**Hand-over note after the visit to the garden retail chain**

They want a small robotic lawn mower for people who won't bury a perimeter wire or put up an antenna or a dock. It must tell lawn from paving by itself and avoid obstacles. Where two lawns meet, the owner lays the chain's magnetic strip, and the mower must turn back at it.

- **Volume and price:** 40,000 a year, in the middle of the market.
- **Size and mass:** at most 480 long, 390 wide and 240 mm high; under 7.5 kg ready to mow. One person carries it with one hand.
- **Cut:** 160 mm wide, with the cutter at 3,400 rpm. The owner sets the height without tools, from 25 mm or lower to 50 mm or higher.
- **Ground:** climbs a 35% slope, and can start on it.
- **Energy:** three hours on the chain's own pack: 21.6 V, 4 Ah, 0.7 kg, 80 wide, 118 long and 56 mm high, with rails underneath and its own latch. The owner takes it out by hand to charge it.
- **Weather:** stays out in sun and rain, IPX4.
- **Safety:** to be certified to IEC 60335-2-107. The mower stops when it touches something on any side, when it is lifted, and when someone hits a stop control on top. The cutter must be still within 2 s. A 12 mm test finger must not reach the blades from the side.

The maker moulds plastics and assembles garden appliances. Its largest sheet-metal press is 45 tonnes, and final assembly is by hand with power screwdrivers.

---

## What the slope and the pack allow

At the 7.5 kg limit the mower weighs 74 N. A 35% slope is 19.3°, so the pull is 74 × 0.33 = 24 N. On a 101.5 mm tyre radius that is 1.2 N m for each of two driven wheels. Grass drag of a tenth of the weight adds about 0.4 N m.

The pack holds 21.6 × 4 = 86 Wh. Three hours therefore allow a mean draw of 29 W for cutter, wheels and electronics together.

## Two driven wheels and one caster

Four driven wheels would climb well. But two more gearmotors at 0.44 kg each, plus their wheels, would take a 6.8 kg machine past 7.5 kg, and it would scrub the turf when it turns. I put two 203 mm wheels at the rear and one swivelling caster 250 mm ahead of the axle. The cutter sits between them, 103 mm ahead of the axle.

The price is an uncut edge. The fenders over the wheels stand 180 mm from the centreline and the blades reach 80 mm, so 100 mm of grass stays beside a wall.

On a climb the weight shifts back and the caster goes light. A 0.41 kg length of 25.4 mm square steel bar in the nose moves the centre of mass to an estimated 61 mm ahead of the axle, at 117 mm height. The standing limit is then 61/117 = 52%. Drag and starting use up much of that. I estimate 40% at steady speed, but only 34% when starting at 0.5 m/s². So the controller starts at 0.25 m/s², which raises the limit to about 37% (40 − 6/2).

## A sealed tub inside a floating body

A pressed steel chassis would need a blank of about 370 x 165 mm. Cutting 1,070 mm of edge in 2 mm sheet at 300 MPa takes 640 kN, or 65 tonnes, which is more than the press has. Thinner sheet would pass, but either way the electronics would need a sealed box of their own. So the chassis is a tub and a deck in glass-filled polypropylene, closed by 13 screws on a 5 mm foam cord in a 3.4 mm groove. The screws stand outside the cord. Main board, vision module and wheel motors share this one dry room.

A switch bumper at the front would miss knocks from the side and the rear. Instead the whole ASA body floats on four rubber posts. It moves 4 mm aft, 2 mm sideways or forward and 1.5 mm down before its stops meet. A magnet in it sits over a three-axis Hall sensor, so one sensor reads a knock on the body from any direction, though only faintly from the side at the tail. There the controller also reads the sideways axis of the two tail sensors, which are on the same boards.

The wheels feel nothing, so the body's fenders must meet a wall before them. Fenders 158 mm from the centreline would leave the hub caps 17 mm outside. They reach 180 mm instead (175 + 2 stroke + 3 spare), and run down in front of the tyres and behind them to 45 mm above the ground.

## Wheel drives

Each motor gives 12 W at 4,800 rpm, or 0.024 N m. Through 139:1 that is 3.3 N m before losses, and I rate the wheel at 2.2 N m, 5 N m peak. At 30 rpm the mower runs at 0.32 m/s.

A wheel on the gearbox's own shaft would load the gearbox with the whole weight at 52 mm: 67 × 0.052 = 3.5 N m. So a separate stainless shaft runs in two 6001 bearings with 12 mm between centres. The outer one then carries 67 × 30.3/12 = 169 N, which is little for its size. A cross pin passes torque only. Bearings, lip seal, gearbox and motor form one cartridge, which goes into the tub from the side with four screws.

## Cutter and guard

A rigid bar would pass every stone strike to the motor. Three small stainless blades swing on shoulder screws and fold back instead. Each weighs about 2.6 g and pulls 0.0026 × 0.062 × 356² = 20 N on its screw. The disc sits directly on a 47 W brushless motor in a cup. Three resistors brake it whenever its bridge is off.

Under the blades hangs a dish of bars with slots of about 9 mm, whose underside stays 8.5 mm below the blades at every height. An opening in its middle would make the blades easy to change, but leave a hand from below to the lift sensors. And at the 60 mm setting a child's hand fits beneath without lifting anything (43 mm under the body's edge, 60 − 8.5 = 51.5 mm under the guard). So the bars run right across.

They pass 1.7 mm under the heads of the blade screws. In glass-filled polypropylene, 50 N in the middle would bend them by an estimated 8 mm, into the heads. Die-cast aluminium is about 14 times as stiff and gives way 0.6 mm. For new blades the guard comes off with four M4 screws, which turn in brass inserts in the shield.

## Setting the height

Raising the whole chassis on its wheels would need linkages at three points. A multi-turn screw would hide the setting. I use a knob and a cam instead: 288° of turn lift the cutter 40 mm, with a click at each of five settings from 20 to 60 mm. A pin on the motor cup rests on the cam's rim, so the cutter hangs by its weight and can ride up over a stone. A slotted drum guides the cup and keeps it from turning.

## Seeing, stopping and carrying

A camera in the nose looks 12° down, and two ultrasonic sensors cover obstacles. Two magnetometers hang low in the nose and read the strip. They sit 94 mm ahead of the blades, which is 0.29 s at full speed.

The stop button carries a magnet past two Hall switches. If either line opens, a latch cuts all three motor bridges without the controller. Lifting lets the caster drop 8 mm away from its sensor, and two magnets in the tail do the same job at the rear.

The folding handle has 86 mm between its legs. A large man's hand is about 95 mm wide even without a glove, so the legs must move apart. Raised, its grip stands about 75 mm ahead of the centre of mass and 159 mm above it, so the mower hangs about 25° nose up. The pull then passes 27 mm from the handle's pivot, and the handle's stop lies only 6 mm from it, so the stop takes 67 × 27/6, or about 300 N. The rear rubber posts take most of the lift, up to 21 N each. On a waist of about 12.7 mm that is 0.2 MPa.

## Materials at 40,000 a year

This volume pays for moulds throughout:

- ASA for most skins in the sun
- glass-filled polypropylene for the chassis and the cutter's cup and shield
- die-cast aluminium for the blade guard
- glass-filled nylon for bearing housings, blade disc and caster fork
- acetal for the cam and the caster bushes

Small steel plates are stamped, pins and blade screws are cold-headed, and hubs are sintered. The motor plate needs the most force, 358 × 1.9 × 300 = 204 kN, or 21 of the press's 45 tonnes. Only the wheel shaft is turned. Motors, gearboxes, bearings, seals, camera, vision module, ultrasonic sensors and rubber posts are bought.

## Leads, assembly and service

The wheel motors' leads leave from their back faces, so a cartridge passes through its socket. The cutter's leads leave through a spout in the cup and hang in a bow for the 40 mm of travel. Leads through the deck have grommets, and the camera has a sealed M8 connector. No lead crosses an endless joint.

The tub takes the caster, drum, drives, boards and weight. The cutter hangs in the deck by the cam's clip, and both go down together. Shield, disc, blades and guard follow from below. The finished body is then lowered on and held by four screws from below. Knob and wheels follow, and pack and key go in last. For service the wheels come off first, because the fenders reach below the axle in front and behind.

## Check against the brief

- **Size:** met, about 438 x 360 x 212 mm against 480 x 390 x 240 mm.
- **Mass:** not shown yet. My estimate is 6.8 kg against 7.5 kg; a first machine has to be weighed with all its leads and plugs.
- **One-hand carrying:** missed for large hands until the handle is wider. Then to be tested, above all at the handle's stop; it hangs nose up.
- **Cut width:** met, 2 × 80 = 160 mm.
- **Cutting height:** met, 20 to 60 mm where 25 to 50 mm is asked.
- **3,400 rpm:** missed towards the end of a charge. The motor needs 20.5 V at its terminals (4,000 × 20.5/24 = 3,417), and the pack must give the drop in bridge and leads on top. The blade motor needs a faster winding, to be worked out with its current, bridge and brake from the pack's cut-off voltage.
- **35% slope:** torque met (1.2 + 0.4 = 1.6 N m against 2.2 N m). On a standing start the caster lifts at an estimated 37%, a margin of only two points; that and the tyres' grip on wet grass are to be tested. If the caster lifts, the nose weight must grow.
- **Three hours:** to be tested. It holds at the mean of 27 W that I expect (86/27 = 3.2 h). In heavy grass the cutter alone gives 0.11 × 356 = 39 W at its shaft, and the time falls below two hours. If the chain counts its three hours there, that is a miss which only a larger pack can mend; we have to ask.
- **Pack:** size met, with 81 mm between the dock's walls for its 80 mm. It slides out rearward under a lid. Rails, latch and contacts have to be compared with the chain's drawing.
- **Lawn, obstacles and strip:** to be tested.
- **Contact on any side:** missed at the wheels' sides, elsewhere provided for. A wall meets the fenders before the hub caps, even at the end of the stroke (180 − 2 = 178 mm against 175). The trip force is to be tested, above all from the side at the fenders' rear ends. A stone less than 45 mm high can still meet a tyre unfelt. So can a narrow thing up to about 200 mm high that comes at the wheel from the side, under the fender's arch. Here the brief is missed: each fender needs a removable side over its wheel, and the test house must say how low it has to reach.
- **Lift and stop control:** provided for, to be tested.
- **Cutter still within 2 s:** open. The run-down has to be worked out from the disc's inertia and the resistors, whose braking fades with speed, and then timed.
- **12 mm finger:** the slots are narrower, about 9 mm. The four widened slot ends at the guard's rim need probing. A small child's finger still passes the slots to the blades; the test house must say whether they have to be narrower.
- **IPX4 and IEC 60335-2-107:** to be tested.
- **Sun:** provided for in the ASA skins. The polycarbonate lid and the polypropylene handle and wheels need UV-stabilised grades.
- **Middle price:** not costed.

## Next

The model below doesn't have the fender sides of item 2, the new winding of item 3, the order of item 5 or the wider handle of item 6 yet. All but item 5 hold up its release.

1. Probe the guard, with a child's finger probe too, and press on its middle.
2. Add the fenders' sides, then measure the trip force all round, with the tail sensors reading side knocks.
3. Choose the winding and its bridge, then time the stop.
4. Try the gentle start on a 35% slope.
5. Show pack and key going in last.
6. Widen the handle.

design.py (build123d, millimetres) builds the pieces and their assembly, and ends with product, the parts list, where each made piece names the folder of its shop programs. Its other words: bodies: what moves as one, the first standing still; joins: how the copies of a body hold; joints: a tree, each at 0 in the pose drawn; stops: copies that meet at the end of a range; couples: gears, screws, belts and cables; followers: pushed along until they touch; rolls: how it runs on the floor; springs: their two ends; cables: drawn only; order: each copy with the way it comes from, and how far; show: about six seconds of the product at work; along: threaded on before the wire is fixed; yearly: how many are made in a year; spec: the ratings, loads, sizes and flows of such a product; turn: leaves its place by turning; drives: what moves each axis; unit: two parts of one bought reducer or screw. Part 1 of 4:

FILE: design.py
"""Wire-free robotic lawn mower with a 160 mm cut. The nose points to -y; the origin lies on the ground under the rear axle."""

import math
from functools import cache

from build123d import *


def slope(degrees):
    return math.tan(math.radians(degrees))


def polar(r, degrees, y=0):
    return r * math.cos(math.radians(degrees)), y + r * math.sin(math.radians(degrees))


def pairs(*spots):
    """Each place and its mirror image in x."""
    return [(side * x, *rest) for x, *rest in spots for side in (1, -1)]


def whole(half):
    """A symmetric outline from its half at +x."""
    return [*half, *((-x, *rest) for x, *rest in reversed(half) if x)]


def rect(x0, x1, y0, y1, r=0):
    return [(x0, y0, r), (x1, y0, r), (x1, y1, r), (x0, y1, r)]


def turned(corners, degrees):
    c, s = polar(1, degrees)
    return [(x * c - y * s, x * s + y * c, *rest) for x, y, *rest in corners]


CUT = Mode.SUBTRACT
WALL = 2.5  # of most mouldings
SKIN = 3  # of the body shell and the hood
GAP = 0.3  # between mouldings that meet or slide
COVE, ROOT = WALL / 2, 0.8  # radii inside the corners between walls, and at the roots of ribs and bosses
SHUT_OFF = 3.5  # degrees; an edge on which a mould's halves shut leans so much
PIN_D, KNURL_GRIP = 5, 0.04  # of the follower and stop pins

# Axes
AXLE_Z = 101.5
SPINDLE_Y = -103  # knob, cam and blade spindle
CASTER_Y = -250

# Body shell: a row is a station of the plan, from nose to tail; then inset and height of each line that runs round the skirt
HEM_Z, SHOULDER_Z, BACK_Z, SEAM_Y = 43, 144, 178, -143
SKIRT = [
    # x, y, lip, inset and z above the lip, below the band, above the band, inset at the shoulder
    (0, -330, 59, 5, 63, 6, 92, 7, 103, 11),
    (24, -329, 59, 5, 63, 6, 92, 7, 103, 11),
    (43, -324, 59, 5, 63, 6, 92, 7, 103, 12),
    (55, -319, 59, 5, 63, 6, 92, 7, 102, 13),
    (65, -314, 59, 5, 63, 5.5, 93, 13, 102, 16),
    (82, -301, 58, 5, 62, 5.5, 93, 12, 102, 15),
    (102, -276, 58, 4, 62, 5, 94, 10, 101, 13),
    (118, -242, 59, 2, 63, 6, 95, 10, 100, 13),
    (127, -204, 58, 2, 64, 8, 97, 11, 101, 14),
    (131, -165, 55, 5, 64, 12, 100, 14, 103, 19),
    (131, -130, 53, 9, 63, 15, 104, 16, 107, 21),
    (130, -98, 52, 13, 63, 17, 110, 18, 113, 21),
    (123, -62, 52, 8, 63, 11, 112, 12, 115, 14),
    (120, -20, 52, 5, 63, 8, 112, 9, 115, 11),
    (120, 25, 52, 5, 63, 8, 108, 9, 112, 11),
    (119, 66, 55, 4, 63, 6, 100, 8, 105, 10),
    (104, 97, 59, 3, 63, 4, 96, 6, 101, 8),
    (58, 103, 59, 2, 63, 2.4, 96, 3, 101, 3.5),
    (0, 104, 59, 2, 63, 2.4, 96, 3, 101, 3.5),
]
ROLL = [(0.99, 0.995, 156), (0.93, 0.98, 168), (0.82, 0.94, 176), (0.71, 0.9, BACK_Z)]  # the shoulder rolls in: share of width and length, height

# Hood: for each of the front stations, the points from the cheek over the crest to the keypad's seat
SEAT_Z = 187
HOOD = [
    [(0, -317, 157), (0, -315, 167), (0, -312, 176), (0, -309, 182), (0, -292, 185), (0, -248, SEAT_Z)],
    [(22, -316, 157), (21, -314, 167), (20, -311, 176), (19, -308, 182), (16, -291, 185), (10, -247, SEAT_Z)],
    [(38, -310, 156), (36, -307, 165), (34, -304, 173), (31, -301, 180), (27, -288, 184), (19, -246, SEAT_Z)],
    [(47, -304, 154), (45, -301, 162), (43, -297, 168), (41, -294, 178), (35, -283, 183), (27, -243, SEAT_Z)],
    [(54, -297, 153), (52, -293, 159), (50, -288, 163), (48, -285, 176), (42, -276, 182), (35, -240, SEAT_Z)],
    [(71, -286, 153), (65, -280, 159), (58, -275, 160), (55, -273, 176), (48, -265, 182), (43, -236, SEAT_Z)],
    [(89, -267, 154), (80, -261, 161), (64, -254, 162), (61, -253, 178), (56, -248, 183), (52, -229, SEAT_Z)],
    [(103, -237, 154), (94, -234, 162), (73, -229, 163), (70, -228, 180), (68, -225, 185), (64, -215, SEAT_Z)],
    [(111, -202, 154), (103, -201, 163), (90, -198, 166), (86, -197, 180), (82, -195, 185), (76, -192, SEAT_Z)],
    [(110, -164, 155), (104, -164, 165), (95, -164, 171), (89, -164, 179), (85, -164, 184), (79, -164, SEAT_Z)],
    [(109, -130, 156), (103, -130, 166), (95, -130, 172), (89, -130, 179), (84, -130, 184), (78, -130, SEAT_Z)],
    [(108, -98, 156), (102, -99, 166), (94, -100, 172), (88, -101, 179), (83, -102, 184), (76, -105, SEAT_Z)],
    [(106, -65, 156), (100, -69, 166), (92, -73, 172), (86, -77, 179), (80, -81, 184), (70, -88, SEAT_Z)],
    [(0, -45, 156), (0, -51, 166), (0, -58, 172), (0, -64, 179), (0, -70, 184), (0, -80, SEAT_Z)],
]
# A wing with its horn: three points on each facet
WING = [
    [(110.5, -200, 144), (107, -143, 144), (109, -200, 180)],
    [(110.5, -200, 144), (103, -236, 144), (109, -200, 180)],
    [(110, -200, 172), (106, -143, 160), (97, -143, 174)],
    [(106, -195, 184), (97, -143, 173), (79, -143, 182)],
    [(106, -195, 185.5), (104, -228, 181), (79, -195, 186.5)],
    [(104, -227, 181), (104, -238, 144), (80, -227, 181)],
]
CHANNEL = [(70, -200, 3.2), (95, -200, 3.2), (88, -262, 8), (70, -262, 8)]  # floor of the way in front of each ultrasonic sensor
CHANNEL_Z = 156
SCOOP_AT, SCOOP_SIZE, SCOOP_TURN = (77.5, -249, 164), (13, 37), (8, 0, -14)  # the oval dish in each cheek
SONAR_X, SONAR_Z, SONAR_HOLE = 82.5, 170, 18
NOSE = [(43, 92, 10), (48, 122, 70), (40, 152, 90), (26, 176, 9)]  # half of the nose recess, in x and z
NOSE_BACK_Y = -296
ARCH = [(-92.4, 40), (54, 40), (50, 70, 10), (32, 132, 8), (-32, 132, 8), (-48, 66, 6), (-99.5, 66), (-101.3, 57)]  # notch for the drive, in y and z
FRONT_HATCH = [(72, -204, 10), (72, -152, 6), (56, -152, 3), (56, -58.5, 10)]
REAR_HATCH = [(57.5, -42, 10), (57.5, 62, 3), (73.5, 62), (73.5, 120)]
TAIL_Z = 138.2
JAMB, JAMB_Z = rect(71, 90, 90.5, 110), 165  # inside each side of the tail's opening, a leaning land on which the mould shuts
HOOD_SCREWS, TOWER_Z = [(34, -276, 179.5), (82, -170, 182)], 160  # x, y and the end of the pilot hole
HOOD_COVES = [(30, -275, 181), (78, -170, 184), (66, -219, 183), (97, -214, 180), (92, -242, 155), (60, -271, 159)]  # inside corners of bosses, channel and scoop
COVER_SCREWS = pairs((64, -118), (64, -56), (64, 0))
FENDER_SCREWS = [(107.2, -72, 128), (111.1, -74, 86), (105.9, 48, 138)]  # x is the seat inside the shell
NOSE_SCREWS, SHELF_Z = pairs((14, -269)), 152
BUMP_AFT, BUMP_SIDE, BUMP_DOWN = 4, 2, 1.5  # the body's stroke to its stops: aft, sideways or forward, and down
BUMP_AT, BUMP_Z = (0, -213), 140.5  # a magnet over a three-axis sensor
TAIL_MAGNETS, TAIL_MAGNET_Z = pairs((65, 24)), 139.5  # they rise from their sensors when the mower is lifted by its tail or a fender, and shift over them at a side knock
POD_AT, POD_TURN, POD_Z, POD_SCREW = (56, -277), 35, (52, SHOULDER_Z - SKIN), 14  # a strip sensor hangs low on each side of the nose
PODS = [Pos(s * POD_AT[0], POD_AT[1]) * Rot(Z=s * POD_TURN) for s in (1, -1)]
POD_SCREWS = [tuple((place * Pos(*at)).position)[:2] for place in PODS for at in pairs((POD_SCREW, 0))]
LID_MAGNET_AT = (63.5, 51)
SILL_X, SILL_Y, SILL_Z = 10, (-315, -312), (88.5, 96)  # backs the nose panel's lower edge
ACCENT, ACCENT_Z = rect(-16.5, 16.5, -268.5, -264, 2), 184.5
ACCENT_GATE = (0, (ACCENT[0][1] + ACCENT[2][1]) / 2)  # a hole in the hood takes its vestige

# Nose panel and camera
NOSE_FORM = [(84, -324, 150), (122, -321, 130), (150, -317.5, 95), (180, -309, 60)]  # height, front and radius of the nose
NOSE_STEP_Z = 118
EYE_AT, EYE_TILT = (0, -304, 167), 12  # front of the lens, and how far it looks down
EYE = rect(-8, 8, 164, 170, 2.9)
CAMERA_LONG, CAMERA_HOLES = 24, pairs((11, 0))
BRACKET_Y, BRACKET_W, BRACKET_T, BRACKET_NOTCH = -263, 38, 1.21, 2.5  # half the width of the notch that the camera's lead drops into
STRIP_CORNER = 1.5  # of bent stampings

# Keypad and stop button
KEYPAD_Y, KEYPAD_R, KEYPAD_Z = -168, 76, 201
FLANK_Y = -196  # the orange band ends here
KEYS, KEY_D = [(0, -214), *pairs((38, -205), (54, -183))], 17
LAMPS = pairs((17, -226))
KEYPAD_SCREWS = pairs((28, -219), (56, -154))
BOARD_T = 1.6
STOP = whole([(38, -188, 29), (38, -146, 10), (0, -149.5, 70)])
STOP_Y, STOP_Z, STOP_TRAVEL, WELL_Z = -168, 207.5, 4, 192.5
STOP_GUIDE_Z, STOP_PIN_Z = 153, 204  # the guide's foot, the pin's tip; two bushes so far apart do not jam under a push on the rim
STOP_BUSH = (7, 5, 11, 1)  # outside, length, and its flange's diameter and height
# The magnet hangs beside two Hall switches, north pole down: 9 mT at rest lets the mower run; pressed, lost or upside down, it stops it
STOP_MAGNET_AT, STOP_MAGNET_Z, STOP_SWITCHES = (0, -180.5), 183.8, pairs((2.3, -188.6))
STOP_SPRING = (0.8, 11, STOP_Z - WALL - WELL_Z - STOP_BUSH[3])  # wire, outside, fitted length
STOP_BOSS_Z = WELL_Z + STOP_BUSH[3] + STOP_TRAVEL + GAP
GASKET_T, GASKET_SQUEEZED = 2, 1.3
MAT_SQUEEZE, MAT_VENT = 0.6, (2, 1.5)  # the board shortens each key's skirt, which presses the web on the bezel; width and height of the skirt's air vent
PIPE_ROOT, PIPE_TAPER = 3.4, 3.5  # each light pipe plugs its hole in the bezel

# Top cover, handle and lid
TOP_Z = 203
COVER_ROWS = [(SEAM_Y + 0.5, 64, 74, 182), (-112, 63.5, 73.5, 184), (-98, 63, 72.6, 194), (37, 62, 72, 196)]  # y, half widths of top and knee, knee's height
FLUTES, FLUTE_PITCH, FLUTE_Y = 22, 4.25, (-22, 29)
HANDLE_AT, HANDLE_T = (0, -129, 197.5), 11
HANDLE_X, HANDLE_BAR = (43, 55), (67, 90)  # inside and outside of a leg; front and back of the bar, from the pivot
HANDLE_PIN_D = 4
GRIP_X, GRIP_RISE, GRIP_PITCH = 52, 3.5, 4
LID_AT, LID_Y, LID_ARM_X = (0, 22, 197), (38.2, 101), (47.5, 54)  # pivot and arms
LID_FLUTES, LID_PITCH = 12, 10
STRAP_AT, STRAP_HOLES, STRAP_Z, STRAP_T = (58.5, LID_AT[1]), [(0, -9), (0, 9)], 194.3, 1.52
STRAP_SCREWS = pairs(*((STRAP_AT[0], STRAP_AT[1] + y) for _, y in STRAP_HOLES))

# Knob and height cam
KNOB_Z, KNOB_TOP, KNOB_FLANGE_R, KNOB_CAP_D = 186.3, 211.5, 25, 26
KNOB_WELL_R, KNOB_WELL_Z = 30.5, 193  # the collar round it leaves the body its stroke, and lets rain drip off
CUT_HEIGHT, HEIGHT_STEP, CLICK = 40, 10, 72  # as drawn; mm and degrees from one setting to the next
DETENT_R, DETENT_Z, NOTCH_Z = 21.5, 191, 193.4
BALL_Z, DETENT_SPRING = 189.15, (0.7, 5.6, 10.5)  # wire, outside, fitted length
CAM_Z, CAM_R, RIDE_Z = 117, (17.2, 21), 142  # underside, rim, and the rim's height under the pin as drawn
STEM_D, STEM_Z, SQUARE, SQUARE_Z = 14, 150, 9, 198
CAM_GROOVE = (12, 182.7, 1.35)  # root, start and width for the DIN 6799 clip by which the cam hangs in the deck

# Cutter, in heights above the blades
CUP_R, CUP_Z, CUP_TOP, SPOUT_Z = 29, 14, 111, 69
MOTOR_Z, MOTOR_HOLES = 17, [polar(16, 45 + 90 * k) for k in range(4)]
DISC_R, DISC_Z, PIVOT_R, SHIELD_R = 63, 1.3, 54, 88
SHIELD_SCREWS, GUARD_SCREWS = [polar(24.7, 30 + 120 * k) for k in range(3)], [polar(94, 45 + 90 * k) for k in range(4)]
GUARD_BOSS = 9  # of the shield, round an M4 insert
RIM_UNDER, GUARD_Z = 3, (-8.5, -4.5)  # where shield and guard meet; underside and top of the guard's bars
GUARD_SLOTS, GUARD_PITCH, GUARD_SLOT, GUARD_BLUNT = 13, 12, 8.8, 37  # grass passes, a 12 mm finger does not
HUB_HOLES = [polar(13, 60 + 120 * k) for k in range(3)]
BLADE, BLADE_T, BEVEL = rect(-9.5, 25.5, -9, 9, 1), 0.61, 20  # 35 x 18, for a 160 circle
DRUM_SCREWS = [polar(42, a, SPINDLE_Y) for a in (30, 150, 235, 305)]
DRUM_Z, DRUM_EAR_Z, GUIDE_Z, DRUM_TOP = 81, 92, 168, 170  # the guide reaches above the follower pin at every setting
GUIDES = [*((a, GUIDE_Z) for a in range(45, 360, 90)), (0, 129), (180, 129)]  # angle and top of each strip; the short ones steady the low settings

# Chassis
FLOOR_Z, RIM_Z, TUB_WALL = 75.5, 134, 3.5
TUB = whole([(22, -272, 18), (22, -226, 12), (72, -196, 16), (72, 78, 14)])  # the inside, at the rim
RIM_WIDE, CORD_AT, CORD_D, CORD_GROOVE = 10.2, 5.2, 5, 3.4  # a sponge cord, soft enough not to bow the deck between its screws
DECK_Z, TURRET_Z = RIM_Z + WALL, 176.5
DECK_SCREWS = [(0, -283.4), *pairs((58, -218.4), (84, -176), (84, -110), (84, -42), (84, 62), (39, 89))]
POST_D, POST_H = 15, 20
FRONT_POSTS, REAR_POSTS = pairs((48, -248)), pairs((88, 44))
SPIGOT_D, SPIGOT_Z = 18, 136  # the shell stands on each front post by a spigot, which the well round it stops
WELL_FLOOR_Z = SPIGOT_Z - POST_H
BOARD_Z = 88
MAIN_BOARD, MAIN_SCREWS = rect(-68, 68, 21, 75, 7), pairs((63, 26), (62, 69))
MAIN_PROPS = pairs((15, 25), (15, 71))
PLUGS = {
    "battery": (-61, 40), "key": (-61, 56), "right": (-30, 28), "spindle": (0, 28), "left": (30, 28),
    "keypad": (63, 48), "vision": (55, 36.6), "lift": (55, 47), "bump": (55, 58), "left tail": (47.5, 27.5), "right tail": (47.5, 38),
}
KEYPAD_PLUG, SONAR_PLUGS, STRIP_PLUGS, HALL_PLUG = (0, -201), pairs((27, -198)), pairs((19, -208)), (18, 0)
VISION_AT, VISION_HOLES = (0, -172), pairs((21, -15), (21, 15))
HALL_BOARD, HALL_PITCH = rect(-11.5, 22, -7, 7, 1.5), 7
TAIL_SENSORS, HALL_Z = pairs((61, TAIL_MAGNETS[0][1])), 126
GROMMETS = [(36, -172), (-28, -47), (-52, 68)]  # for the leads of keypad, battery and key
CAMERA_SOCKET_AT, SOCKET_THREAD = (-36, -172), 8
GROMMET_HOLES, LEAD_D, WIRE_D = (16, 9, 9), 5, 1.8  # the large hole lets a plug through, the small ones a receptacle
BATTERY_WIRES, KEY_WIRES = [polar(1.8, 120 * k) for k in range(3)], [(0, 1.6), (0, -1.6)]
VENT_AT, SHELVES_Y, LANE_Z = (56, 68), (-110, -40), 125

# Nose weight: a length of square bar that keeps the caster on the ground on a 35% climb
WEIGHT_Y, WEIGHT_Z, WEIGHT_BAR, WEIGHT_LONG, WEIGHT_MITRE = -205, 82, 25.4, 86, 45
WEIGHT_SCREWS, WEIGHT_SOCKET = pairs((25, WEIGHT_Y)), (9.5, 18)  # a boss of the tub stands in each counterbore: diameter and depth

# Battery dock and safety key; the pack's rails are its maker's own
DOCK_Z, DOCK_Y, DOCK_WALL = DECK_Z + WALL, (-59.5, 84), (56, 172)  # where its wall ends, and its top
DOCK_SCREWS = [(0, y) for y in (-10, 26, 62)]
RAIL_X, RAIL_Z, LIPS = 34, 143, [(-22, -2), (50, 70)]
PACK_Y, PACK_X, PACK_TOP = (-31, 87), 40, 195
CONTACT_X, CONTACT_Y, CONTACT_Z, CONTACT_T = (-14, 0, 14), -39, 147, 0.76
LATCH_Y, LATCH_LIFT, LATCH_Z = 76, 3.3, (151, 157)  # the back of the tooth of the pack's own sprung latch, its stroke, and its button
KEY_AT, KEY_Z, KEY_PANEL, KEY_SOCKET = GROMMETS[2], 160, 1.5, rect(-12, 12, -8, 8, 2)

# Wheel drive, in distances outward from the socket's face
SOCKET_X, FLANGE, PLATE_T = 98, 50, 1.9
CORNERS = pairs((19, 19), (19, -19))
GEARBOX_D, GEARBOX_L, MOTOR_L, RATIO = 36, 42, 48, 139
GEARBOX_HOLES = [polar(14, 90 * k) for k in range(4)]
FLANGE_T, CROSS_PIN_Z, GLAND_DEEP = 4, 9.5, 1.55  # a 2 mm O-ring seals each face of the plate
BEARING_Z, SEAL_Z, HUB_Z, HUB_T, HUB_AF = (17.7, 29.7), 38.2, 47, 7, 26
SHAFT_Z, SEAT_END, SEAT_D, SEAT_AF = (6, 73), 57, 14, 11

# Wheel, in distances outward from its inner face
WHEEL_X, WHEEL_W, RIM_R, TYRE_R = 127, 46, 88, 92
LUGS, SPOKES, SPOKE_W, SPOKE_TURN = 18, 6, 18, 9
RING_R, FACE_Z, POCKET_Z = (80.5, 85), 45, 37
NAVE_Z, NAVE_T, NAVE_R = SOCKET_X + HUB_Z + HUB_T - WHEEL_X, 3.5, 20
CAP_R = (22.5, 35)  # between its lobes and at their tips

# Fender, in x and radius, and its ends in degrees from straight back
FENDER_X, FENDER_R, FENDER_ENDS = (117.5, 180), 108.5, (-30, 210)
FENDER_AT, RECESS_END = (0, -1, 100), 80

# Caster
CASTER_R, CASTER_W, TRAIL, DROP = 30, 26, 18, 8
CROWN_Z, BUSH_Z, BUSH_FLANGE = 69, 102, 1.5
BUSH_SEAT = DROP + 2  # longer than the drop, so that fork and clip keep both bushes in
FORK_X = (14, 18)

# Thread-forming screws: pilot, boss and clearance
SMALL, LARGE, HEAVY, PIN_DRAFT = (2.3, 6.2, 3.4), (2.8, 7.4, 4), (3.35, 8.6, 4.8), 0.65
PILOT, BOSS, CLEAR = range(3)


# ---------------------------------------------------------------- sketches and features


def sketch(corners, grow=0, on=Plane.XY):
    """A face from corners (x, y) or (x, y, radius), with its edges moved outward by grow."""
    points = [Vector(c[0], c[1]) for c in corners]
    hand = math.copysign(1, sum(a.cross(b).Z for a, b in zip(points, points[1:] + points[:1])))
    bends = []
    for k, corner in enumerate(corners):
        into, out = (points[k] - points[k - 1]).normalized(), (points[(k + 1) % len(points)] - points[k]).normalized()
        turn = math.atan2(into.cross(out).Z, into.dot(out))
        tip = points[k] + (into + out).cross(Vector(0, 0, hand)) * (grow / (1 + into.dot(out)))
        r = max(corner[2] + grow * math.copysign(1, turn * hand), 0.2) if len(corner) > 2 and corner[2] else 0
        run = r * abs(math.tan(turn / 2))
        bends.append((tip - into * run, tip + (out - into).normalized() * (r / math.cos(turn / 2) - r) if r else None, tip + out * run))
    edges = []
    for (start, middle, end), (following, *_) in zip(bends, bends[1:] + bends[:1]):
        if middle is not None:
            edges.append(Edge.make_three_point_arc(start, middle, end))
        if (following - end).length > 1e-6:
            edges.append(Edge.make_line(end, following))
    return on * Face(Wire(edges))


def stack(corners, levels, on=Plane.XY):
    """A solid through one outline at several (height, grow)."""
    return Solid.make_loft([sketch(corners, grow, on.offset(z)).outer_wire() for z, grow in levels], ruled=True)


def pad(corners, z0, z1, draft=1.0, grow=0, on=Plane.XY):
    """An extrusion that narrows by its draft from z0 to z1."""
    if not draft:
        return Solid.extrude(sketch(corners, grow, on.offset(z0)), on.z_dir * (z1 - z0))
    return stack(corners, [(z0, grow), (z1, grow - abs(z1 - z0) * slope(draft))], on)


def peg(at, d, z0, z1, draft=1.0, on=Plane.XY):
    """A round boss or hole that narrows by its draft from z0 to z1."""
    base = Plane(on.from_local_coords((at[0], at[1], z0)), x_dir=on.x_dir, z_dir=on.z_dir * math.copysign(1, z1 - z0))
    if not draft:
        return Solid.make_cylinder(d / 2, abs(z1 - z0), base)
    return Solid.make_cone(d / 2, d / 2 - abs(z1 - z0) * slope(draft), abs(z1 - z0), base)


def rib(a, b, z0, z1, thick=1.6, draft=0.6, on=Plane.XY):
    """A rib from a to b, of that thickness at its root z0."""
    x, y = (Vector(*b) - Vector(*a)).normalized().X * thick / 2, (Vector(*b) - Vector(*a)).normalized().Y * thick / 2
    return pad([(a[0] + y, a[1] - x), (b[0] + y, b[1] - x), (b[0] - y, b[1] + x), (a[0] - y, a[1] + x)], z0, z1, draft, on=on)


def section(corners):
    """A half section (radius, height) to revolve about z."""
    return sketch(corners, on=Plane.XZ)


def spun(corners, at=(0, 0)):
    return Solid.revolve(section(corners), 360, Axis.Z).translate((at[0], at[1], 0))


def block(x0, x1, y0, y1, z0, z1):
    return Solid.make_box(x1 - x0, y1 - y0, z1 - z0, Plane((x0, y0, z0)))


def dished(solid, r, end=0):
    """The solid with the edges of its lowest face rounded; end=-1 takes the highest."""
    return solid.fillet(r, solid.faces().sort_by(Axis.Z)[end].edges())


def feet(part, z, up=1):
    """The edges at which walls, ribs and bosses stand on the level face at this height; with up=-1 they hang from it."""
    level = {e for f in part.faces().filter_by_position(Axis.Z, z - 0.001, z + 0.001) if f.normal_at().Z * up > 0.999 for e in f.edges()}
    return ShapeList(e for f in part.faces() if (f.center().Z - z) * up > 0.01 for e in f.edges() if e in level)


def footed(solid, z, r, up=1):
    """The solid with a fillet round its foot, on a thin sole that lies within the wall at this height; with up=-1 it hangs from that wall."""
    box = solid.bounding_box()
    joined = solid.fuse(pad(rect(box.min.X - r - 0.3, box.max.X + r + 0.3, box.min.Y - r - 0.3, box.max.Y + r + 0.3), z, z - up * 0.3, 0))
    return joined.fillet(r, feet(joined, z, up))


def bent_strip(start, legs, t, r):
    """The side view of a strip whose underside starts at this point: each leg is a straight length, and the bend that follows it (up is +)."""
    at, heading, under, over = Vector(*start), 0, [], []
    for length, bend in [(0, 0), *legs]:
        at += Vector(*polar(length + (r + t * (bend > 0)) * slope(abs(bend) / 2), heading))
        under.append((at.X, at.Y, bend and r + t * (bend > 0)))
        over.append((*tuple(at + Vector(*polar(t / math.cos(math.radians(bend / 2)), heading + bend / 2 + 90)))[:2], bend and r + t * (bend < 0)))
        heading += bend
        at += Vector(*polar((r + t * (bend > 0)) * slope(abs(bend) / 2), heading))
    return under + over[::-1]


def cut_corners(strip, t):
    """The four short edges at the ends of a bent strip."""
    ends = [f for f in strip.faces().filter_by(GeomType.PLANE) if len(f.edges()) == 4 and abs(f.edges().sort_by(SortBy.LENGTH)[0].length - t) < 1e-4]
    return [e for f in ends for e in f.edges().sort_by(SortBy.LENGTH)[:2]]


def both_sides(*solids):
    return [*solids, *(s.mirror(Plane.YZ) for s in solids)]


SIDE = Plane.YZ  # sketches in y and z, extruded along x
FRONT = Plane.XZ  # sketches in x and z, extruded along -y


# ---------------------------------------------------------------- sculpted skins


def smoothed(points, steps, closed=False):
    """Points on the cubic B-spline of these control points; an open one runs from the first to the last."""
    p = [points[-1], *points, *points[:2]] if closed else [points[0] * 2 - points[1], *points, points[-1] * 2 - points[-2]]
    out = []
    for a, b, c, d in zip(p, p[1:], p[2:], p[3:]):
        for t in (k / steps for k in range(steps)):
            out.append((a * (1 - t) ** 3 + b * (3 * t**3 - 6 * t * t + 4) + c * (3 * t + 3 * t * t - 3 * t**3 + 1) + d * t**3) / 6)
    return out if closed else [*out, points[-1]]


def ring(half):
    """The closed line through a half row that runs from nose to tail; it starts at the tail."""
    return smoothed([*(Vector(-p.X, p.Y, p.Z) for p in half[:0:-1]), *half[:-1]], 2, closed=True)


def skin(rows, inset, creases=0):
    """A solid through closed rows from the bottom up, with its faces moved in by inset. The first rows are creases, the others blend."""
    rails = []
    for i, row in enumerate(rows):
        points = []
        for k, p in enumerate(row):
            along = row[(k + 1) % len(row)] - row[k - 1]
            above = along.cross(rows[i + 1][k] - p).normalized() if i + 1 < len(rows) else Vector(0, 0, 1)
            below = along.cross(p - rows[i - 1][k]).normalized() if i else Vector(above.X, above.Y, -above.Z)
            points.append(p - (above + below) * (inset / (1 + above.dot(below))))
        way = Vector((points[1] - points[-1]).X / 2, 0, 0)
        rails.append(Wire(Edge.make_spline([*points, points[0]], [way, way], parameters=list(range(len(row) + 1)), scale=False)))
    faces = [*Shell.make_loft(rails[creases:]).faces(), Face(rails[0]), Face(rails[-1])]
    solid = Solid(Shell(faces + [f for a, b in zip(rails[:creases], rails[1:]) for f in Shell.make_loft([a, b], ruled=True).faces()]))
    return solid if solid.volume > 0 else Solid(solid.wrapped.Reversed())


def hollowed(outer, room):
    """The wall between two skins that stand on one plane."""
    (rim, *outside), (mouth, *inside) = (s.faces().sort_by(Axis.Z) for s in (outer, room))
    return Solid(Shell([*outside, *inside, Face(rim.outer_wire(), [mouth.outer_wire()])]))


def skirt_lines():
    """The half rows of the skirt: hem, lip, foot of the wall, both edges of the band, shoulder."""
    plan = [Vector(-SKIRT[1][0], SKIRT[1][1]), *(Vector(x, y) for x, y, *_ in SKIRT), Vector(-SKIRT[-2][0], SKIRT[-2][1])]
    columns = []
    for before, here, after, (_, _, lip, *steps, shoulder) in zip(plan, plan[1:], plan[2:], SKIRT):
        inward = Vector(0, 0, 1).cross(after - before).normalized()
        levels = [(0, HEM_Z), (0.6, lip), *zip(steps[::2], steps[1::2]), (shoulder, SHOULDER_Z)]
        columns.append([here + inward * inset + Vector(0, 0, z) for inset, z in levels])
    return [list(line) for line in zip(*columns)]


@cache
def body_skin(inset=0.0):
    """The body, with its front cut down to the shoulder where the hood sits."""
    *skirt, shoulder = skirt_lines()
    columns = [smoothed([p, *(Vector(p.X * wide, SPINDLE_Y + (p.Y - SPINDLE_Y) * long, z) for wide, long, z in ROLL)], 4) for p in shoulder]
    solid = skin([ring(line) for line in (*skirt, *zip(*columns))], inset, creases=len(skirt))
    step = [(-340, SHOULDER_Z - inset), (SEAM_Y + inset, SHOULDER_Z - inset), (SEAM_Y + inset + 2, 190), (-340, 190)]
    return solid.cut(pad(step, -140, 140, 0, on=SIDE)).solid()


def wing(inset):
    solid = block(58 + inset, 120, -260, -125, SHOULDER_Z - 6 - inset, 200)
    for a, b, c in ([Vector(p) for p in facet] for facet in WING):
        normal = (b - a).cross(c - a).normalized()
        normal *= math.copysign(1, normal.dot(a - Vector(80, -190, 150)))
        solid = solid.split(Plane(a - normal * inset, z_dir=normal), Keep.BOTTOM)
    return solid.fillet(4 - inset, [e for e in solid.edges() if e.center().Z > SHOULDER_Z and e.center().X > 65 and e.center().Y < -130])


def channel(grow):
    trough = pad(CHANNEL, CHANNEL_Z - grow, 200, -2, grow)
    return trough.fillet(2.5 + grow, trough.faces().sort_by(Axis.Z)[0].edges())


def scoop(grow):
    """An oval dish whose sides run on upward, so that the mould lifts out of it."""
    r, long = (size + grow for size in SCOOP_SIZE)
    rows = [(math.sin(t), -math.cos(t)) for t in (math.radians(a) for a in range(12, 84, 10))] + [(1.02 + 0.03 * k, 0.1 + 0.25 * k) for k in range(8)]
    ovals = [Wire(Edge.make_ellipse(long * share, r * share, Plane((0, 0, r * z), x_dir=(0, 1, 0), z_dir=(0, 0, 1)))) for share, z in rows]
    return Solid.make_loft(ovals).moved(Location(SCOOP_AT) * Rot(Z=SCOOP_TURN[2]) * Rot(X=SCOOP_TURN[0]))


@cache
def hood_skin(inset=0.0):
    """Cheeks, nose ridge and both wings, less the sensors' channels."""
    shoulder = skirt_lines()[-1][: len(HOOD) - 1] + [Vector(0, -42, SHOULDER_Z)]
    columns = [smoothed([foot, *map(Vector, points)], 4) for foot, points in zip(shoulder, HOOD)]
    dome = skin([ring(line) for line in zip(*columns)], inset)
    return dome.fuse(*both_sides(wing(inset) & block(0, 130, -270, -120, 100, SEAT_Z - 0.2 - inset))).cut(*both_sides(channel(inset))).cut(*both_sides(scoop(inset))).solid()


# ---------------------------------------------------------------- body


def nose_window(grow=0):
    return pad(whole(NOSE), 345, -NOSE_BACK_Y, 1, grow + 0.8, FRONT)


def behind_sill():
    return block(-SILL_X - 1, SILL_X + 1, SILL_Y[0], -290, 80, SILL_Z[1])


def arches():
    """The drives' notches and the fenders' screw holes, which two side slides form."""
    holes = [peg((y, z), LARGE[CLEAR], x - 3, 120, 0, SIDE) for x, y, z in FENDER_SCREWS]
    return [both_sides(pad(ARCH, 96, 140, 0, on=SIDE)), both_sides(*holes)]


def make_body_shell():
    towers, shelf, roof, cove = pairs(*(s[:2] for s in HOOD_SCREWS)), SHOULDER_Z - SKIN, BACK_Z - SKIN, SKIN / 2
    with BuildPart() as room:
        add(body_skin(SKIN))
        under, step = (set(face.edges()) for face in room.faces().filter_by(GeomType.PLANE).sort_by(Axis.Z)[1:3])
        fillet(under ^ step, cove)
        add(both_sides(pad(JAMB, JAMB_Z, 110, SHUT_OFF)), mode=CUT)
        add([peg(at, 11.5, DECK_Z + POST_H, 180, -1) for at in REAR_POSTS], mode=CUT)
        fillet(room.edges(Select.NEW), COVE)
        add([footed(peg(at, d, low, z, -1), z, ROOT, -1) for at, d, low, z in ((LID_MAGNET_AT, 10, BACK_Z - 4.5, roof), (BUMP_AT, 13.5, BUMP_Z - 1.5, shelf))], mode=CUT)
        add([footed(peg(at, SPIGOT_D - 0.1, SPIGOT_Z, shelf, -1), shelf, COVE, -1) for at in FRONT_POSTS], mode=CUT)
        add([footed(peg(at, 13.5, TAIL_MAGNET_Z, roof, -0.6), roof, COVE, -1) for at in TAIL_MAGNETS], mode=CUT)
        add(pad(rect(-SILL_X, SILL_X, -330, SILL_Y[1]), SILL_Z[1], SILL_Z[0]), mode=CUT)
        fillet(room.edges(Select.NEW).sort_by(Axis.Z)[0], COVE)
        add(both_sides(*(block(x, 125, y - 6, y + 6, z - 5, 170) for x, y, z in FENDER_SCREWS)), mode=CUT)
    with BuildPart() as outer:
        add(body_skin())
        add([footed(peg(at, 15, SHOULDER_Z, TOWER_Z, 2), SHOULDER_Z, COVE) for at in towers])
        add([footed(peg(at, SMALL[BOSS] + 0.3, SHOULDER_Z, SHELF_Z), SHOULDER_Z, ROOT) for at in NOSE_SCREWS])
        # A fillet at the foot of the step, between the hood's walls
        add(pad([(SEAM_Y - 2, SHOULDER_Z), (SEAM_Y, SHOULDER_Z, cove), (SEAM_Y + 0.1, SHOULDER_Z + 2.3), (SEAM_Y + 1, SHOULDER_Z - 1)], -102, 102, 0, on=SIDE))
    with BuildPart() as p:
        add(hollowed(outer.part, room.part))
        for opening in (*arches(), pad(whole(FRONT_HATCH), 138, 185, 0), pad(whole(REAR_HATCH), TAIL_Z, 185, 0), nose_window().cut(behind_sill())):
            add(opening, mode=CUT)
        add([dished(peg(at, 10.2, SHOULDER_Z - 5, TOWER_Z - WALL, 2), 1, -1) for at in towers], mode=CUT)
        add([peg(at, LARGE[CLEAR], TOWER_Z - WALL, TOWER_Z, 0) for at in towers] + [peg(at, LARGE[CLEAR], BACK_Z - 4, BACK_Z + 4, 0) for at in COVER_SCREWS], mode=CUT)
        add([dished(peg(at, 13.5, SPIGOT_Z + SKIN, SHOULDER_Z + 1, -1), COVE) for at in FRONT_POSTS], mode=CUT)
        add([peg(at, 5.5, SPIGOT_Z, SHOULDER_Z, 0) for at in FRONT_POSTS] + [dished(peg(at, 6, DECK_Z + POST_H, 172, 0), 1, -1) for at in REAR_POSTS], mode=CUT)
        add([bore for at in TAIL_MAGNETS for bore in (peg(at, 10.15, TAIL_MAGNET_Z, TAIL_MAGNET_Z + 4, 0), dished(peg(at, 9, TAIL_MAGNET_Z, roof, 0.6), COVE, -1))], mode=CUT)
        add([peg(at, d, POD_Z[1], SHOULDER_Z, 0) for spots, d in ((POD_SCREWS, SMALL[CLEAR]), (pairs(POD_AT), 8)) for at in spots], mode=CUT)
        add([peg(at, SMALL[PILOT], SHELF_Z, SHOULDER_Z - 1, PIN_DRAFT) for at in NOSE_SCREWS], mode=CUT)
        add([peg(BUMP_AT, 10.15, SHOULDER_Z + 1, BUMP_Z, 0), peg(LID_MAGNET_AT, 6.1, BACK_Z + 4, BACK_Z - 3, 0)], mode=CUT)
    return p.part


def sonar_holes():
    return [peg(at, SONAR_HOLE, -CHANNEL[0][1] + 2, -CHANNEL[0][1] - 6, 0, FRONT) for at in pairs((SONAR_X, SONAR_Z))]


def make_hood():
    with BuildPart() as room:
        add(hood_skin(SKIN))
        add([peg((x, y), LARGE[BOSS], TOWER_Z, 190, -0.6) for x, y, _ in pairs(*HOOD_SCREWS)], mode=CUT)
    with BuildPart() as p:
        add(hood_skin())
        add(room.part, mode=CUT)
        add(block(-130, 130, -340, SEAM_Y - GAP, SHOULDER_Z, 200), mode=Mode.INTERSECT)
        add([nose_window(), *sonar_holes(), pad(rect(-47, 47, -213, -152, 14), 180, 190, 0), pad(ACCENT, ACCENT_Z, 190, 0, 0.05)], mode=CUT)
        add(peg(ACCENT_GATE, 3, 180, ACCENT_Z, 0), mode=CUT)
        add([peg((x, y), LARGE[PILOT], TOWER_Z, z, PIN_DRAFT) for x, y, z in pairs(*HOOD_SCREWS)] + [peg(at, SMALL[CLEAR], 182, 190, 0) for at in KEYPAD_SCREWS], mode=CUT)
        split(bisect_by=Plane.YZ)
        fillet([p.edges().sort_by_distance(at)[0] for at in HOOD_COVES], COVE)
        mirror(about=Plane.YZ)
    return p.part


def make_nose_accent():
    with BuildPart() as p:
        add(pad(ACCENT, ACCENT_Z, ACCENT_Z + 3, 0))
        fillet(p.faces().sort_by(Axis.Z)[-1].edges(), 1.2)
    return p.part


def nose_form(back):
    """All that lies behind the nose's face, when this is set back."""
    return Solid.make_loft([Wire.make_circle(r, Plane((0, y + r + back, z), x_dir=(0, 1, 0), z_dir=(0, 0, 1))) for z, y, r in NOSE_FORM])


def make_nose_panel():
    frame = lambda grow, draft: pad(whole(NOSE), 300, 330, draft, grow, FRONT)
    step = lambda z, y: pad([(-330, 80), (y + 16, 80), (y + 16, z + 16), (y - 10, z - 10), (-330, z - 10)], -60, 60, 0, on=SIDE)
    with BuildPart() as dish:
        add(frame(-2.5, -3))
        add(nose_form(5.5), mode=CUT)
        add(nose_form(3.7) & step(NOSE_STEP_Z, -316), mode=CUT)
    with BuildPart() as p:
        add(frame(-0.2, 1))
        add(nose_form(1), mode=Mode.INTERSECT)
        add([dish.part, nose_form(7.7)], mode=CUT)
        # The shelf that holds it
        end, top = NOSE_SCREWS[0][1] + 5, SHELF_Z + WALL
        add(pad([(-315, SHELF_Z), (end, SHELF_Z), (end, top), (-298, top), (-315, top + 0.6)], -21, 21, 0, on=SIDE) & nose_form(6.5))
        fillet(p.edges(Select.NEW).sort_by(SortBy.LENGTH)[-2:], COVE)
        add([peg(at, SMALL[CLEAR], SHELF_Z, SHELF_Z + WALL, 0) for at in NOSE_SCREWS] + [pad(EYE, 300, 330, 0, 0.05, FRONT)], mode=CUT)
        add(pad(rect(-1.6, 1.6, EYE[0][1] - 0.7, EYE[0][1] + 1), 300, 307.5, 0, on=FRONT), mode=CUT)  # room for the window's gate vestige
    return p.part


def make_camera_window():
    with BuildPart() as p:
        extrude(sketch(EYE, on=FRONT.offset(306.2)), WALL, dir=(0, -1, 0))
    return p.part


CAMERA = Pos(EYE_AT) * Rot(X=90 + EYE_TILT)  # the camera looks along its +z


def bracket_legs():
    """The foot and the upright, as lengths of straight strip, and how far up the upright the camera sits."""
    back, z, bend = (CAMERA * Pos(0, 0, -CAMERA_LONG)).position, SHELF_Z + WALL, 90 - EYE_TILT
    setback = 2 * BRACKET_T * slope(bend / 2)
    seat = (back.Z - z) / math.sin(math.radians(bend)) - setback
    return [(BRACKET_Y - back.Y - (back.Z - z) * slope(EYE_TILT) - setback, bend), (seat + 5.5, 0)], seat


def make_camera_bracket():
    z, t, half = SHELF_Z + WALL, BRACKET_T, BRACKET_NOTCH
    with BuildPart() as p:
        extrude(sketch(bent_strip((-BRACKET_Y, z), bracket_legs()[0], t, t), on=Plane((0, 0, 0), x_dir=(0, -1, 0), z_dir=(-1, 0, 0))), BRACKET_W / 2, both=True)
        fillet(cut_corners(p.part, t), STRIP_CORNER)
        add([peg(at, SMALL[CLEAR], z, z + t, 0) for at in NOSE_SCREWS], mode=CUT)
        add([peg(at, SMALL[CLEAR], -CAMERA_LONG, -CAMERA_LONG - t, 0, Plane(CAMERA)) for at in CAMERA_HOLES], mode=CUT)
        add(pad(rect(-half, half, -half, 10, 2), -CAMERA_LONG + 1, -CAMERA_LONG - t - 1, 0, on=Plane(CAMERA)), mode=CUT)
    return p.part


def make_sensor_sleeve():
    """A grommet round the transducer; z points forward from the hood's inner face."""
    with BuildPart() as p:
        r, grip = SONAR_HOLE / 2, 7.75
        collar = [(r + 0.5, -8), (r + 0.5, -1.5), (r + 1.3, -1.5), (r + 1.3, 0), (r + 0.05, 0)]
        barb = [(r + 0.05, SKIN + 0.4), (r + 0.7, SKIN + 0.4), (r, SKIN + 1.8)]
        revolve(section([(grip, -8), *collar, *barb, (grip, SKIN + 1.8)]), Axis.Z)
    return p.part


def fender_recess(grow):
    """The hollow in its inner face, which ends in a wall just behind the top."""
    x0, side = FENDER_X[0], 1.2 * grow
    ahead = pad(turned(rect(-150, 150, 0, 150), RECESS_END), x0 - 0.5, x0 + 3.5 + grow, 35, side, SIDE)
    hollow = peg((0, 0), 2 * (FENDER_R - 12 + side), x0 - 0.5, x0 + 3.5 + grow, 35, SIDE) & ahead
    return hollow.fillet(COVE + grow, hollow.faces().sort_by(Axis.X)[-1].edges())


def fender():
    """The left fender, about its centre."""
    (x0, x1), r, (start, end) = FENDER_X, FENDER_R, FENDER_ENDS
    outer = [(x1, r + 0.8), (x0 + 6, r, 2), (x0, r - 4.5, 1.5), (x0, 54)]
    inner = [(x0 + WALL, 54), (x0 + WALL, r - 5.7, COVE), (x0 + 6.8, r - 2.6, COVE), (x1, r - 1.8)]
    screws = [(x, (y - FENDER_AT[1], z - FENDER_AT[2]), x0 + (5 if y < 0 else 1.5)) for x, y, z in FENDER_SCREWS]
    with BuildPart() as p:
        revolve(sketch(outer + inner).rotate(Axis.X, start), Axis.X, end - start)
        add(fender_recess(WALL) & Solid.revolve(sketch(rect(x0 + 1, x1, 54, r)).rotate(Axis.X, start), end - start, Axis.X))
        add(fender_recess(0), mode=CUT)
        add([peg(at, LARGE[BOSS] + 0.3, root, x, 0.6, SIDE).cut(body_skin().translate(-Vector(FENDER_AT))) for x, at, root in screws])
        add([peg(at, LARGE[PILOT], x, root + 1.5, PIN_DRAFT, SIDE) for x, at, root in screws], mode=CUT)
    return p.part


def make_left_fender():
    return fender()


def make_right_fender():
    with BuildPart() as p:
        add(fender())
        mirror(about=Plane.YZ, mode=Mode.REPLACE)
    return p.part


STRIP_BOARD, STRIP_BOARD_Y = rect(-7, 7, 0, POD_Z[1] - POD_Z[0] - 2.3, 0.5), -1.6


def make_strip_pod():
    """A deep pocket that the shell's shelf closes."""
    (low, top), y = POD_Z, STRIP_BOARD_Y
    with BuildPart() as p:
        add(pad(rect(-9, 9, -6, 5.4, 2.4), low, top, -0.55))
        add([peg(at, SMALL[BOSS] + 0.3, top, top - 9.5) for at in pairs((POD_SCREW, 0))] + [rib((-POD_SCREW, 0), (POD_SCREW, 0), top, top - 9, 3)])
        add([pad(rect(-5.8, 5.8, -4, 3.4, 0.6), low + 2, top, -0.55), pad(rect(-7.1, 7.1, y - BOARD_T - 0.05, y + 0.05), low + 2, top, -0.55)], mode=CUT)
        add([peg(at, SMALL[PILOT], top, top - 7.8, PIN_DRAFT) for at in pairs((POD_SCREW, 0))] + [peg((0, 1), 2.5, low, low + 2, 0)], mode=CUT)
    return p.part


def make_strip_board():
    return circuit_board(STRIP_BOARD, [])


# ---------------------------------------------------------------- keypad and stop button


def keypad_plan(r):
    return [(-r, KEYPAD_Y - r, r), (r, KEYPAD_Y - r, r), (r, -110), (-r, -110)]


def plinth(side, top):
    """The keypad's mound, or the room in it."""
    return stack(keypad_plan(KEYPAD_R), [(SEAT_Z + 0.2, -side), (SEAT_Z + 2, -0.1 - side), (KEYPAD_Z - top, -6.5 - side + top * 0.53)])


STOP_RING = [(-48, -202, 44), (48, -202, 44), (48, -120), (-48, -120)]
BEHIND_SEAM = (-90, 90, SEAM_Y, -100, 170, 220)
PANEL_Z, UNDER_Z = KEYPAD_Z - 1.5, KEYPAD_Z - 4
SEAL_LINE = whole([(68.5, KEYPAD_Y - 68.5, 68), (68.5, -144.1, 2), (38, -144.1), (0, -147.7, 70)])
GASKET = whole([(70.6, KEYPAD_Y - 70.6, 70), (70.6, -143.3, 3)])
GASKET_OPENING = whole([(66.3, KEYPAD_Y - 66.3, 66), (66.3, -147.6, 2), (42, -147.6, 2), (38, -150.5, 2)])
WELL_SPOUTS, SPOUT_END = [(STOP_MAGNET_AT, 8.5), *((at, 3.4) for at in pairs((24, STOP_Y)))], 181  # they take the magnet's leg, and rain, past the board

def make_keypad_bezel():
    guide, floor, foot, seat = (0, STOP_Y), WELL_Z - 2, SEAT_Z + GASKET_SQUEEZED, STOP_BUSH[1] - STOP_BUSH[3] + 0.2
    with BuildPart() as p:
        add(plinth(0, 0))
        add([plinth(WALL, 4), pad(keypad_plan(KEYPAD_R - 8), PANEL_Z, 205, 0)], mode=CUT)
        add([block(-90, 90, FLANK_Y, -100, 180, UNDER_Z), block(-90, 90, FLANK_Y, -100, UNDER_Z, 205).cut(plinth(2.2, KEYPAD_Z - PANEL_Z))], mode=CUT)
        add([pad(STOP_RING, PANEL_Z, KEYPAD_Z, 0), *(peg(at, KEY_D + 3.4, PANEL_Z, KEYPAD_Z + 1, 2) for at in KEYS)])
        # The wall that seals on the gasket, the stop button's well with its guide and spouts, and the board's bosses
        add(pad(SEAL_LINE, foot, UNDER_Z, -1.2, 0.7).cut(pad(SEAL_LINE, foot, UNDER_Z, 1.2, -0.7)))
        add([pad(STOP, UNDER_Z, floor, 1, 2.6), peg(guide, 11.6, floor, STOP_GUIDE_Z, 0.6), *(peg(at, SMALL[BOSS], UNDER_Z, SEAT_Z + BOARD_T) for at in KEYPAD_SCREWS)])
        add([peg(at, d + 2.4, floor, SPOUT_END, 0.6) for at, d in WELL_SPOUTS])
        add([pad(STOP, KEYPAD_Z, WELL_Z, 1, 0.6), block(*BEHIND_SEAM), pad(rect(*BEHIND_SEAM[:4]), UNDER_Z, 205, -1), *(peg(at, d, WELL_Z, SPOUT_END, 0.6) for at, d in WELL_SPOUTS)], mode=CUT)
        add([peg(guide, 6.4, WELL_Z, STOP_GUIDE_Z, 0.55), *(peg(guide, STOP_BUSH[0], z, z + deep, 0.52) for z, deep in ((STOP_GUIDE_Z, seat), (WELL_Z, -seat)))], mode=CUT)
        add([peg(at, KEY_D + 0.5, UNDER_Z, 205, -1) for at in KEYS] + [peg(at, 3, UNDER_Z, 205, 0) for at in LAMPS], mode=CUT)
        add([peg(at, SMALL[PILOT], SEAT_Z, PANEL_Z - 1.2, PIN_DRAFT) for at in KEYPAD_SCREWS], mode=CUT)
    return p.part


def make_keypad_gasket():
    with BuildPart() as p:
        extrude(sketch(GASKET), GASKET_T, dir=(0, 0, 1))
        extrude(sketch(GASKET_OPENING), GASKET_T, dir=(0, 0, 1), mode=CUT)
    return p.part


def make_keypad_panel():
    with BuildPart() as p:
        add(plinth(0, 0))
        add([plinth(2, KEYPAD_Z - PANEL_Z), block(-90, 90, -260, FLANK_Y + 0.2, 180, 205)], mode=CUT)
        add(pad(keypad_plan(KEYPAD_R - 8.2), PANEL_Z, KEYPAD_Z, 0))
        add([pad(STOP_RING, 198, 205, 0, 0.15), block(*BEHIND_SEAM), *(peg(at, KEY_D + 3.7, 198, 205, 0) for at in KEYS), *(peg(at, 3, 198, 205, 0) for at in LAMPS)], mode=CUT)
    return p.part


def make_key_mat():
    """Five keys and two light pipes on a web that seals the bezel."""
    board, web = SEAT_Z + BOARD_T, UNDER_Z - 1.2
    foot = board - MAT_SQUEEZE
    with BuildPart() as p:
        add([peg(at, KEY_D + 5, web, UNDER_Z, 0) for at in KEYS])
        chain = sorted([*KEYS, *LAMPS])
        add([rib(a, b, web, UNDER_Z, 6, 0) for a, b in zip(chain, chain[1:])] + [peg(at, 7, web, UNDER_Z, 0) for at in LAMPS])
        add([peg(at, KEY_D, UNDER_Z, KEYPAD_Z + 2.2, 2) for at in KEYS] + [peg(at, PIPE_ROOT, UNDER_Z, KEYPAD_Z, PIPE_TAPER) for at in LAMPS])
        fillet(p.edges().group_by(Axis.Z)[-1], 1)
        add([peg(at, KEY_D + 4.4, web, foot) for at in KEYS])
        add([peg(at, KEY_D + 1.8, foot, web + 0.3) for at in KEYS] + [peg(at, KEY_D - 4, web, KEYPAD_Z, 2) for at in KEYS], mode=CUT)
        add([peg(at, 4.5, KEYPAD_Z, board + 5.25, 2) for at in KEYS])
        # A vent in each skirt's foot, and notches that clear the bezel's front bosses
        add([rib((x, y), (x, y + KEY_D), foot, foot + MAT_VENT[1], MAT_VENT[0]) for x, y in KEYS], mode=CUT)
        add([peg(at, SMALL[BOSS] + 2 * GAP, web, UNDER_Z, 0) for at in KEYPAD_SCREWS[:2]], mode=CUT)
    return p.part


KEYPAD_BOARD = whole([(66, -234, 65), (66, -148, 2), (42, -148, 2), (42, -191.5, 31), (7, -191.5, 1.5), (7, -186.3, 1.5)])  # its tongue reaches to the stop magnet


def circuit_board(corners, holes):
    with BuildPart() as p:
        extrude(sketch(corners), BOARD_T, dir=(0, 0, 1))
        add([peg(at, 3.2, 0, BOARD_T, 0) for at in holes], mode=CUT)
    return p.part


def make_keypad_board():
    return circuit_board(KEYPAD_BOARD, KEYPAD_SCREWS)


def make_stop_button():
    low = WELL_Z + STOP_TRAVEL
    with BuildPart() as p:
        add(pad(STOP, low, STOP_Z, 2))
        fillet(p.faces().sort_by(Axis.Z)[-1].edges(), 2.5)
        add(dished(pad(STOP, low, STOP_Z - WALL, 2, -2), COVE, -1), mode=CUT)
        # The pin's boss and the magnet's leg
        add([peg((0, STOP_Y), 8.9, STOP_Z - 1, STOP_BOSS_Z), peg(STOP_MAGNET_AT, 7.7, STOP_Z - WALL + 0.5, STOP_MAGNET_Z, 0.6)])
        add([peg((0, STOP_Y), PIN_D - KNURL_GRIP, low, STOP_PIN_Z, 0), peg((0, STOP_Y), 3.6, STOP_PIN_Z, STOP_Z - WALL, 2)], mode=CUT)
        add([peg(STOP_MAGNET_AT, 5.15, STOP_MAGNET_Z, STOP_MAGNET_Z + 5, 0.55), peg(STOP_MAGNET_AT, 4.4, STOP_MAGNET_Z, STOP_Z - WALL, 0.6)], mode=CUT)
    return p.part


# ---------------------------------------------------------------- top cover, handle, lid and knob


def cover_form(inset):
    """Inside, the flanks lean more, so that the mould shuts on them at the open ends"""
    flank = lambda x, z: [(x - 0.3 + (z - 170) * slope(SHUT_OFF), 170), (x - 0.3, z, 4)] if inset else [(x + 0.6, 170), (x, z, 4)]
    rows = [sketch(whole([*flank(knee, z), (top, TOP_Z, 4)]), -inset, FRONT.offset(-y)) for y, top, knee, z in COVER_ROWS]
    return Solid.make_loft([row.outer_wire() for row in rows], ruled=True)


def handle_plan(y, inside=3):
    """The U of the handle, with its pivot at y and that radius inside its corners."""
    (x0, x1), (front, back), tip = HANDLE_X, HANDLE_BAR, y - HANDLE_T / 2
    return whole([(x1, y + back, 3), (x1, tip), (x0, tip), (x0, y + front, inside)])


def saddle(at, r, x0, x1):
    """A slot for a pivot, open below. Its sides and ends lean, for the core's blade shuts on the cavity."""
    (_, y, z), deep = at, 10
    foot, top = r + deep * slope(SHUT_OFF), r * (1 - slope(SHUT_OFF))
    slot = pad([(y - foot, z - deep), (y + foot, z - deep), (y + top, z + r, r - 0.05), (y - top, z + r, r - 0.05)], x0 - 2, x1 + 2, 0, on=SIDE)
    return slot & pad(rect(x0, x1, y - 5, y + 5), z + r + 0.5, z - deep, -SHUT_OFF)


def saddles():
    (x0, x1), r = HANDLE_X, HANDLE_PIN_D / 2 + 0.1
    return both_sides(saddle(HANDLE_AT, r, x0 - 4, x0 - GAP), saddle(HANDLE_AT, r, x1 + GAP, x1 + 4), saddle(LID_AT, 2.65, 56, 61))


COLLAR_GAP = [(0, SPINDLE_Y), *(polar(60, a, SPINDLE_Y) for a in (215, 325))]  # the collar is open in front, where the handle's pins are pressed in
# A gutter under the lid's seam spills outside the battery dock's walls
GUTTER_X = LID_ARM_X[0] - 1
GUTTER = [(COVER_ROWS[-1][0] + y, TOP_Z + z, r) for y, z, r in (
    (-3.5, -2, 0), (-3.5, -WALL, 0), (-2, -WALL, 1), (-1.9, -6.3, 2), (6, -6.3, 0), (5.9, -2.9, 0), (4.7, -2.9, 0), (4.5, -4.8, ROOT), (0, -4.8, ROOT), (0, -2, 0))]
NECK_BEVEL = [(COVER_ROWS[-1][0] + y, TOP_Z + z) for y, z in ((0, -1.5), (0, 0), (-0.7, 0))]  # clears the lid's swan necks as they swing
HANDLE_REST = 0.5  # pads hold the handle so far above the floor of its trough, clear of the rounded corners


def gutter_span():
    """The gutter's ends lean, for the mould shuts on them."""
    return pad(rect(-GUTTER_X, GUTTER_X, 30, 90), GUTTER[0][1], GUTTER[4][1], SHUT_OFF)


def make_top_cover():
    _, y, z = HANDLE_AT
    floor, roof, rests = z - HANDLE_T / 2 - HANDLE_REST, TOP_Z - WALL, pairs(*((sum(HANDLE_X) / 2, y + dy) for dy in (0, HANDLE_BAR[0])))
    with BuildPart() as room:
        add(cover_form(WALL))
        add(footed(dished(pad(handle_plan(y, 4.8), floor - WALL, roof, -1, WALL + GAP), WALL), roof, COVE, -1), mode=CUT)
        add(footed(peg((0, SPINDLE_Y), 2 * KNOB_WELL_R + 3.4, KNOB_WELL_Z, roof, -1), roof, COVE, -1).cut(pad(COLLAR_GAP, KNOB_WELL_Z, TOP_Z)), mode=CUT)
        add([peg(at, LARGE[BOSS], BACK_Z, TOP_Z, -0.6) for at in COVER_SCREWS], mode=CUT)
        add([*both_sides(rib(*STRAP_SCREWS[::2], TOP_Z, STRAP_Z, 2.6)), *(peg(at, SMALL[BOSS], TOP_Z, STRAP_Z) for at in STRAP_SCREWS)], mode=CUT)
    with BuildPart() as p:
        add(cover_form(0))
        add([room.part, block(-90, 90, -150, 50, 160, BACK_Z)], mode=CUT)
        add([dished(pad(handle_plan(y), floor, TOP_Z, -1, GAP), COVE), peg((0, SPINDLE_Y), 2 * KNOB_WELL_R, KNOB_WELL_Z, TOP_Z, -1), peg((0, SPINDLE_Y), 76, TOP_Z, TOP_Z - 0.6, 20)], mode=CUT)
        add([pad(GUTTER, -50, 50, 0, on=SIDE) & gutter_span(), *(peg(at, 7, floor, floor + HANDLE_REST, 30) for at in rests)])
        add(both_sides(pad(NECK_BEVEL, LID_ARM_X[0] - 0.5, LID_ARM_X[1] + 0.5, 0, on=SIDE)), mode=CUT)
        # Saddles for the pivots of handle and lid
        add(saddles() + [peg(at, LARGE[PILOT], BACK_Z, TOP_Z - 6, PIN_DRAFT) for at in COVER_SCREWS], mode=CUT)
        add([peg(at, SMALL[PILOT], STRAP_Z, TOP_Z - 1.6, PIN_DRAFT) for at in STRAP_SCREWS], mode=CUT)
        flutes = [FLUTE_PITCH * (k - (FLUTES - 1) / 2) for k in range(FLUTES)]
        add([pad(rect(x - 1.2, x + 1.2, *FLUTE_Y), TOP_Z, TOP_Z - 0.9, 25) for x in flutes], mode=CUT)
        add([rib(polar(32.5, a, SPINDLE_Y), polar(36, a, SPINDLE_Y), TOP_Z - 0.6, TOP_Z - 1, 1, 10) for a in range(270, 630, CLICK)], mode=CUT)
    return p.part


STRAP = rect(-4, 4, -13.5, 13.5, 2)


def make_pivot_strap():
    with BuildPart() as p:
        extrude(sketch(STRAP), STRAP_T, dir=(0, 0, 1))
        add([peg(at, SMALL[CLEAR], 0, STRAP_T, 0) for at in STRAP_HOLES], mode=CUT)
    return p.part


def make_handle():
    (x0, x1), (front, back), r = HANDLE_X, HANDLE_BAR, HANDLE_T / 2
    with BuildPart() as p:
        add(stack(handle_plan(-1), [(-r, -0.1), (0, 0), (r, -0.1)]).translate((0, 1, 0)))
        add(pad([(-r, -r, r), (back + 5, -r), (back + 5, r), (-r, r, r)], -60, 60, 0, on=SIDE), mode=Mode.INTERSECT)
        # Cored out from below
        pockets = [rect(x0 + WALL, x1 - WALL, y, y + 28.5, 2) for y in (5, 35.5)] + [rect(x, x + 16, front + WALL, back - WALL, 2) for x in (1, 18.8, 36.5)]
        add(both_sides(*(dished(pad(pocket, -r, r - 3), 1.5, -1) for pocket in pockets), peg((0, 0), HANDLE_PIN_D - KNURL_GRIP, x0 - 1, x1 + 1, 0, SIDE)), mode=CUT)
    return p.part
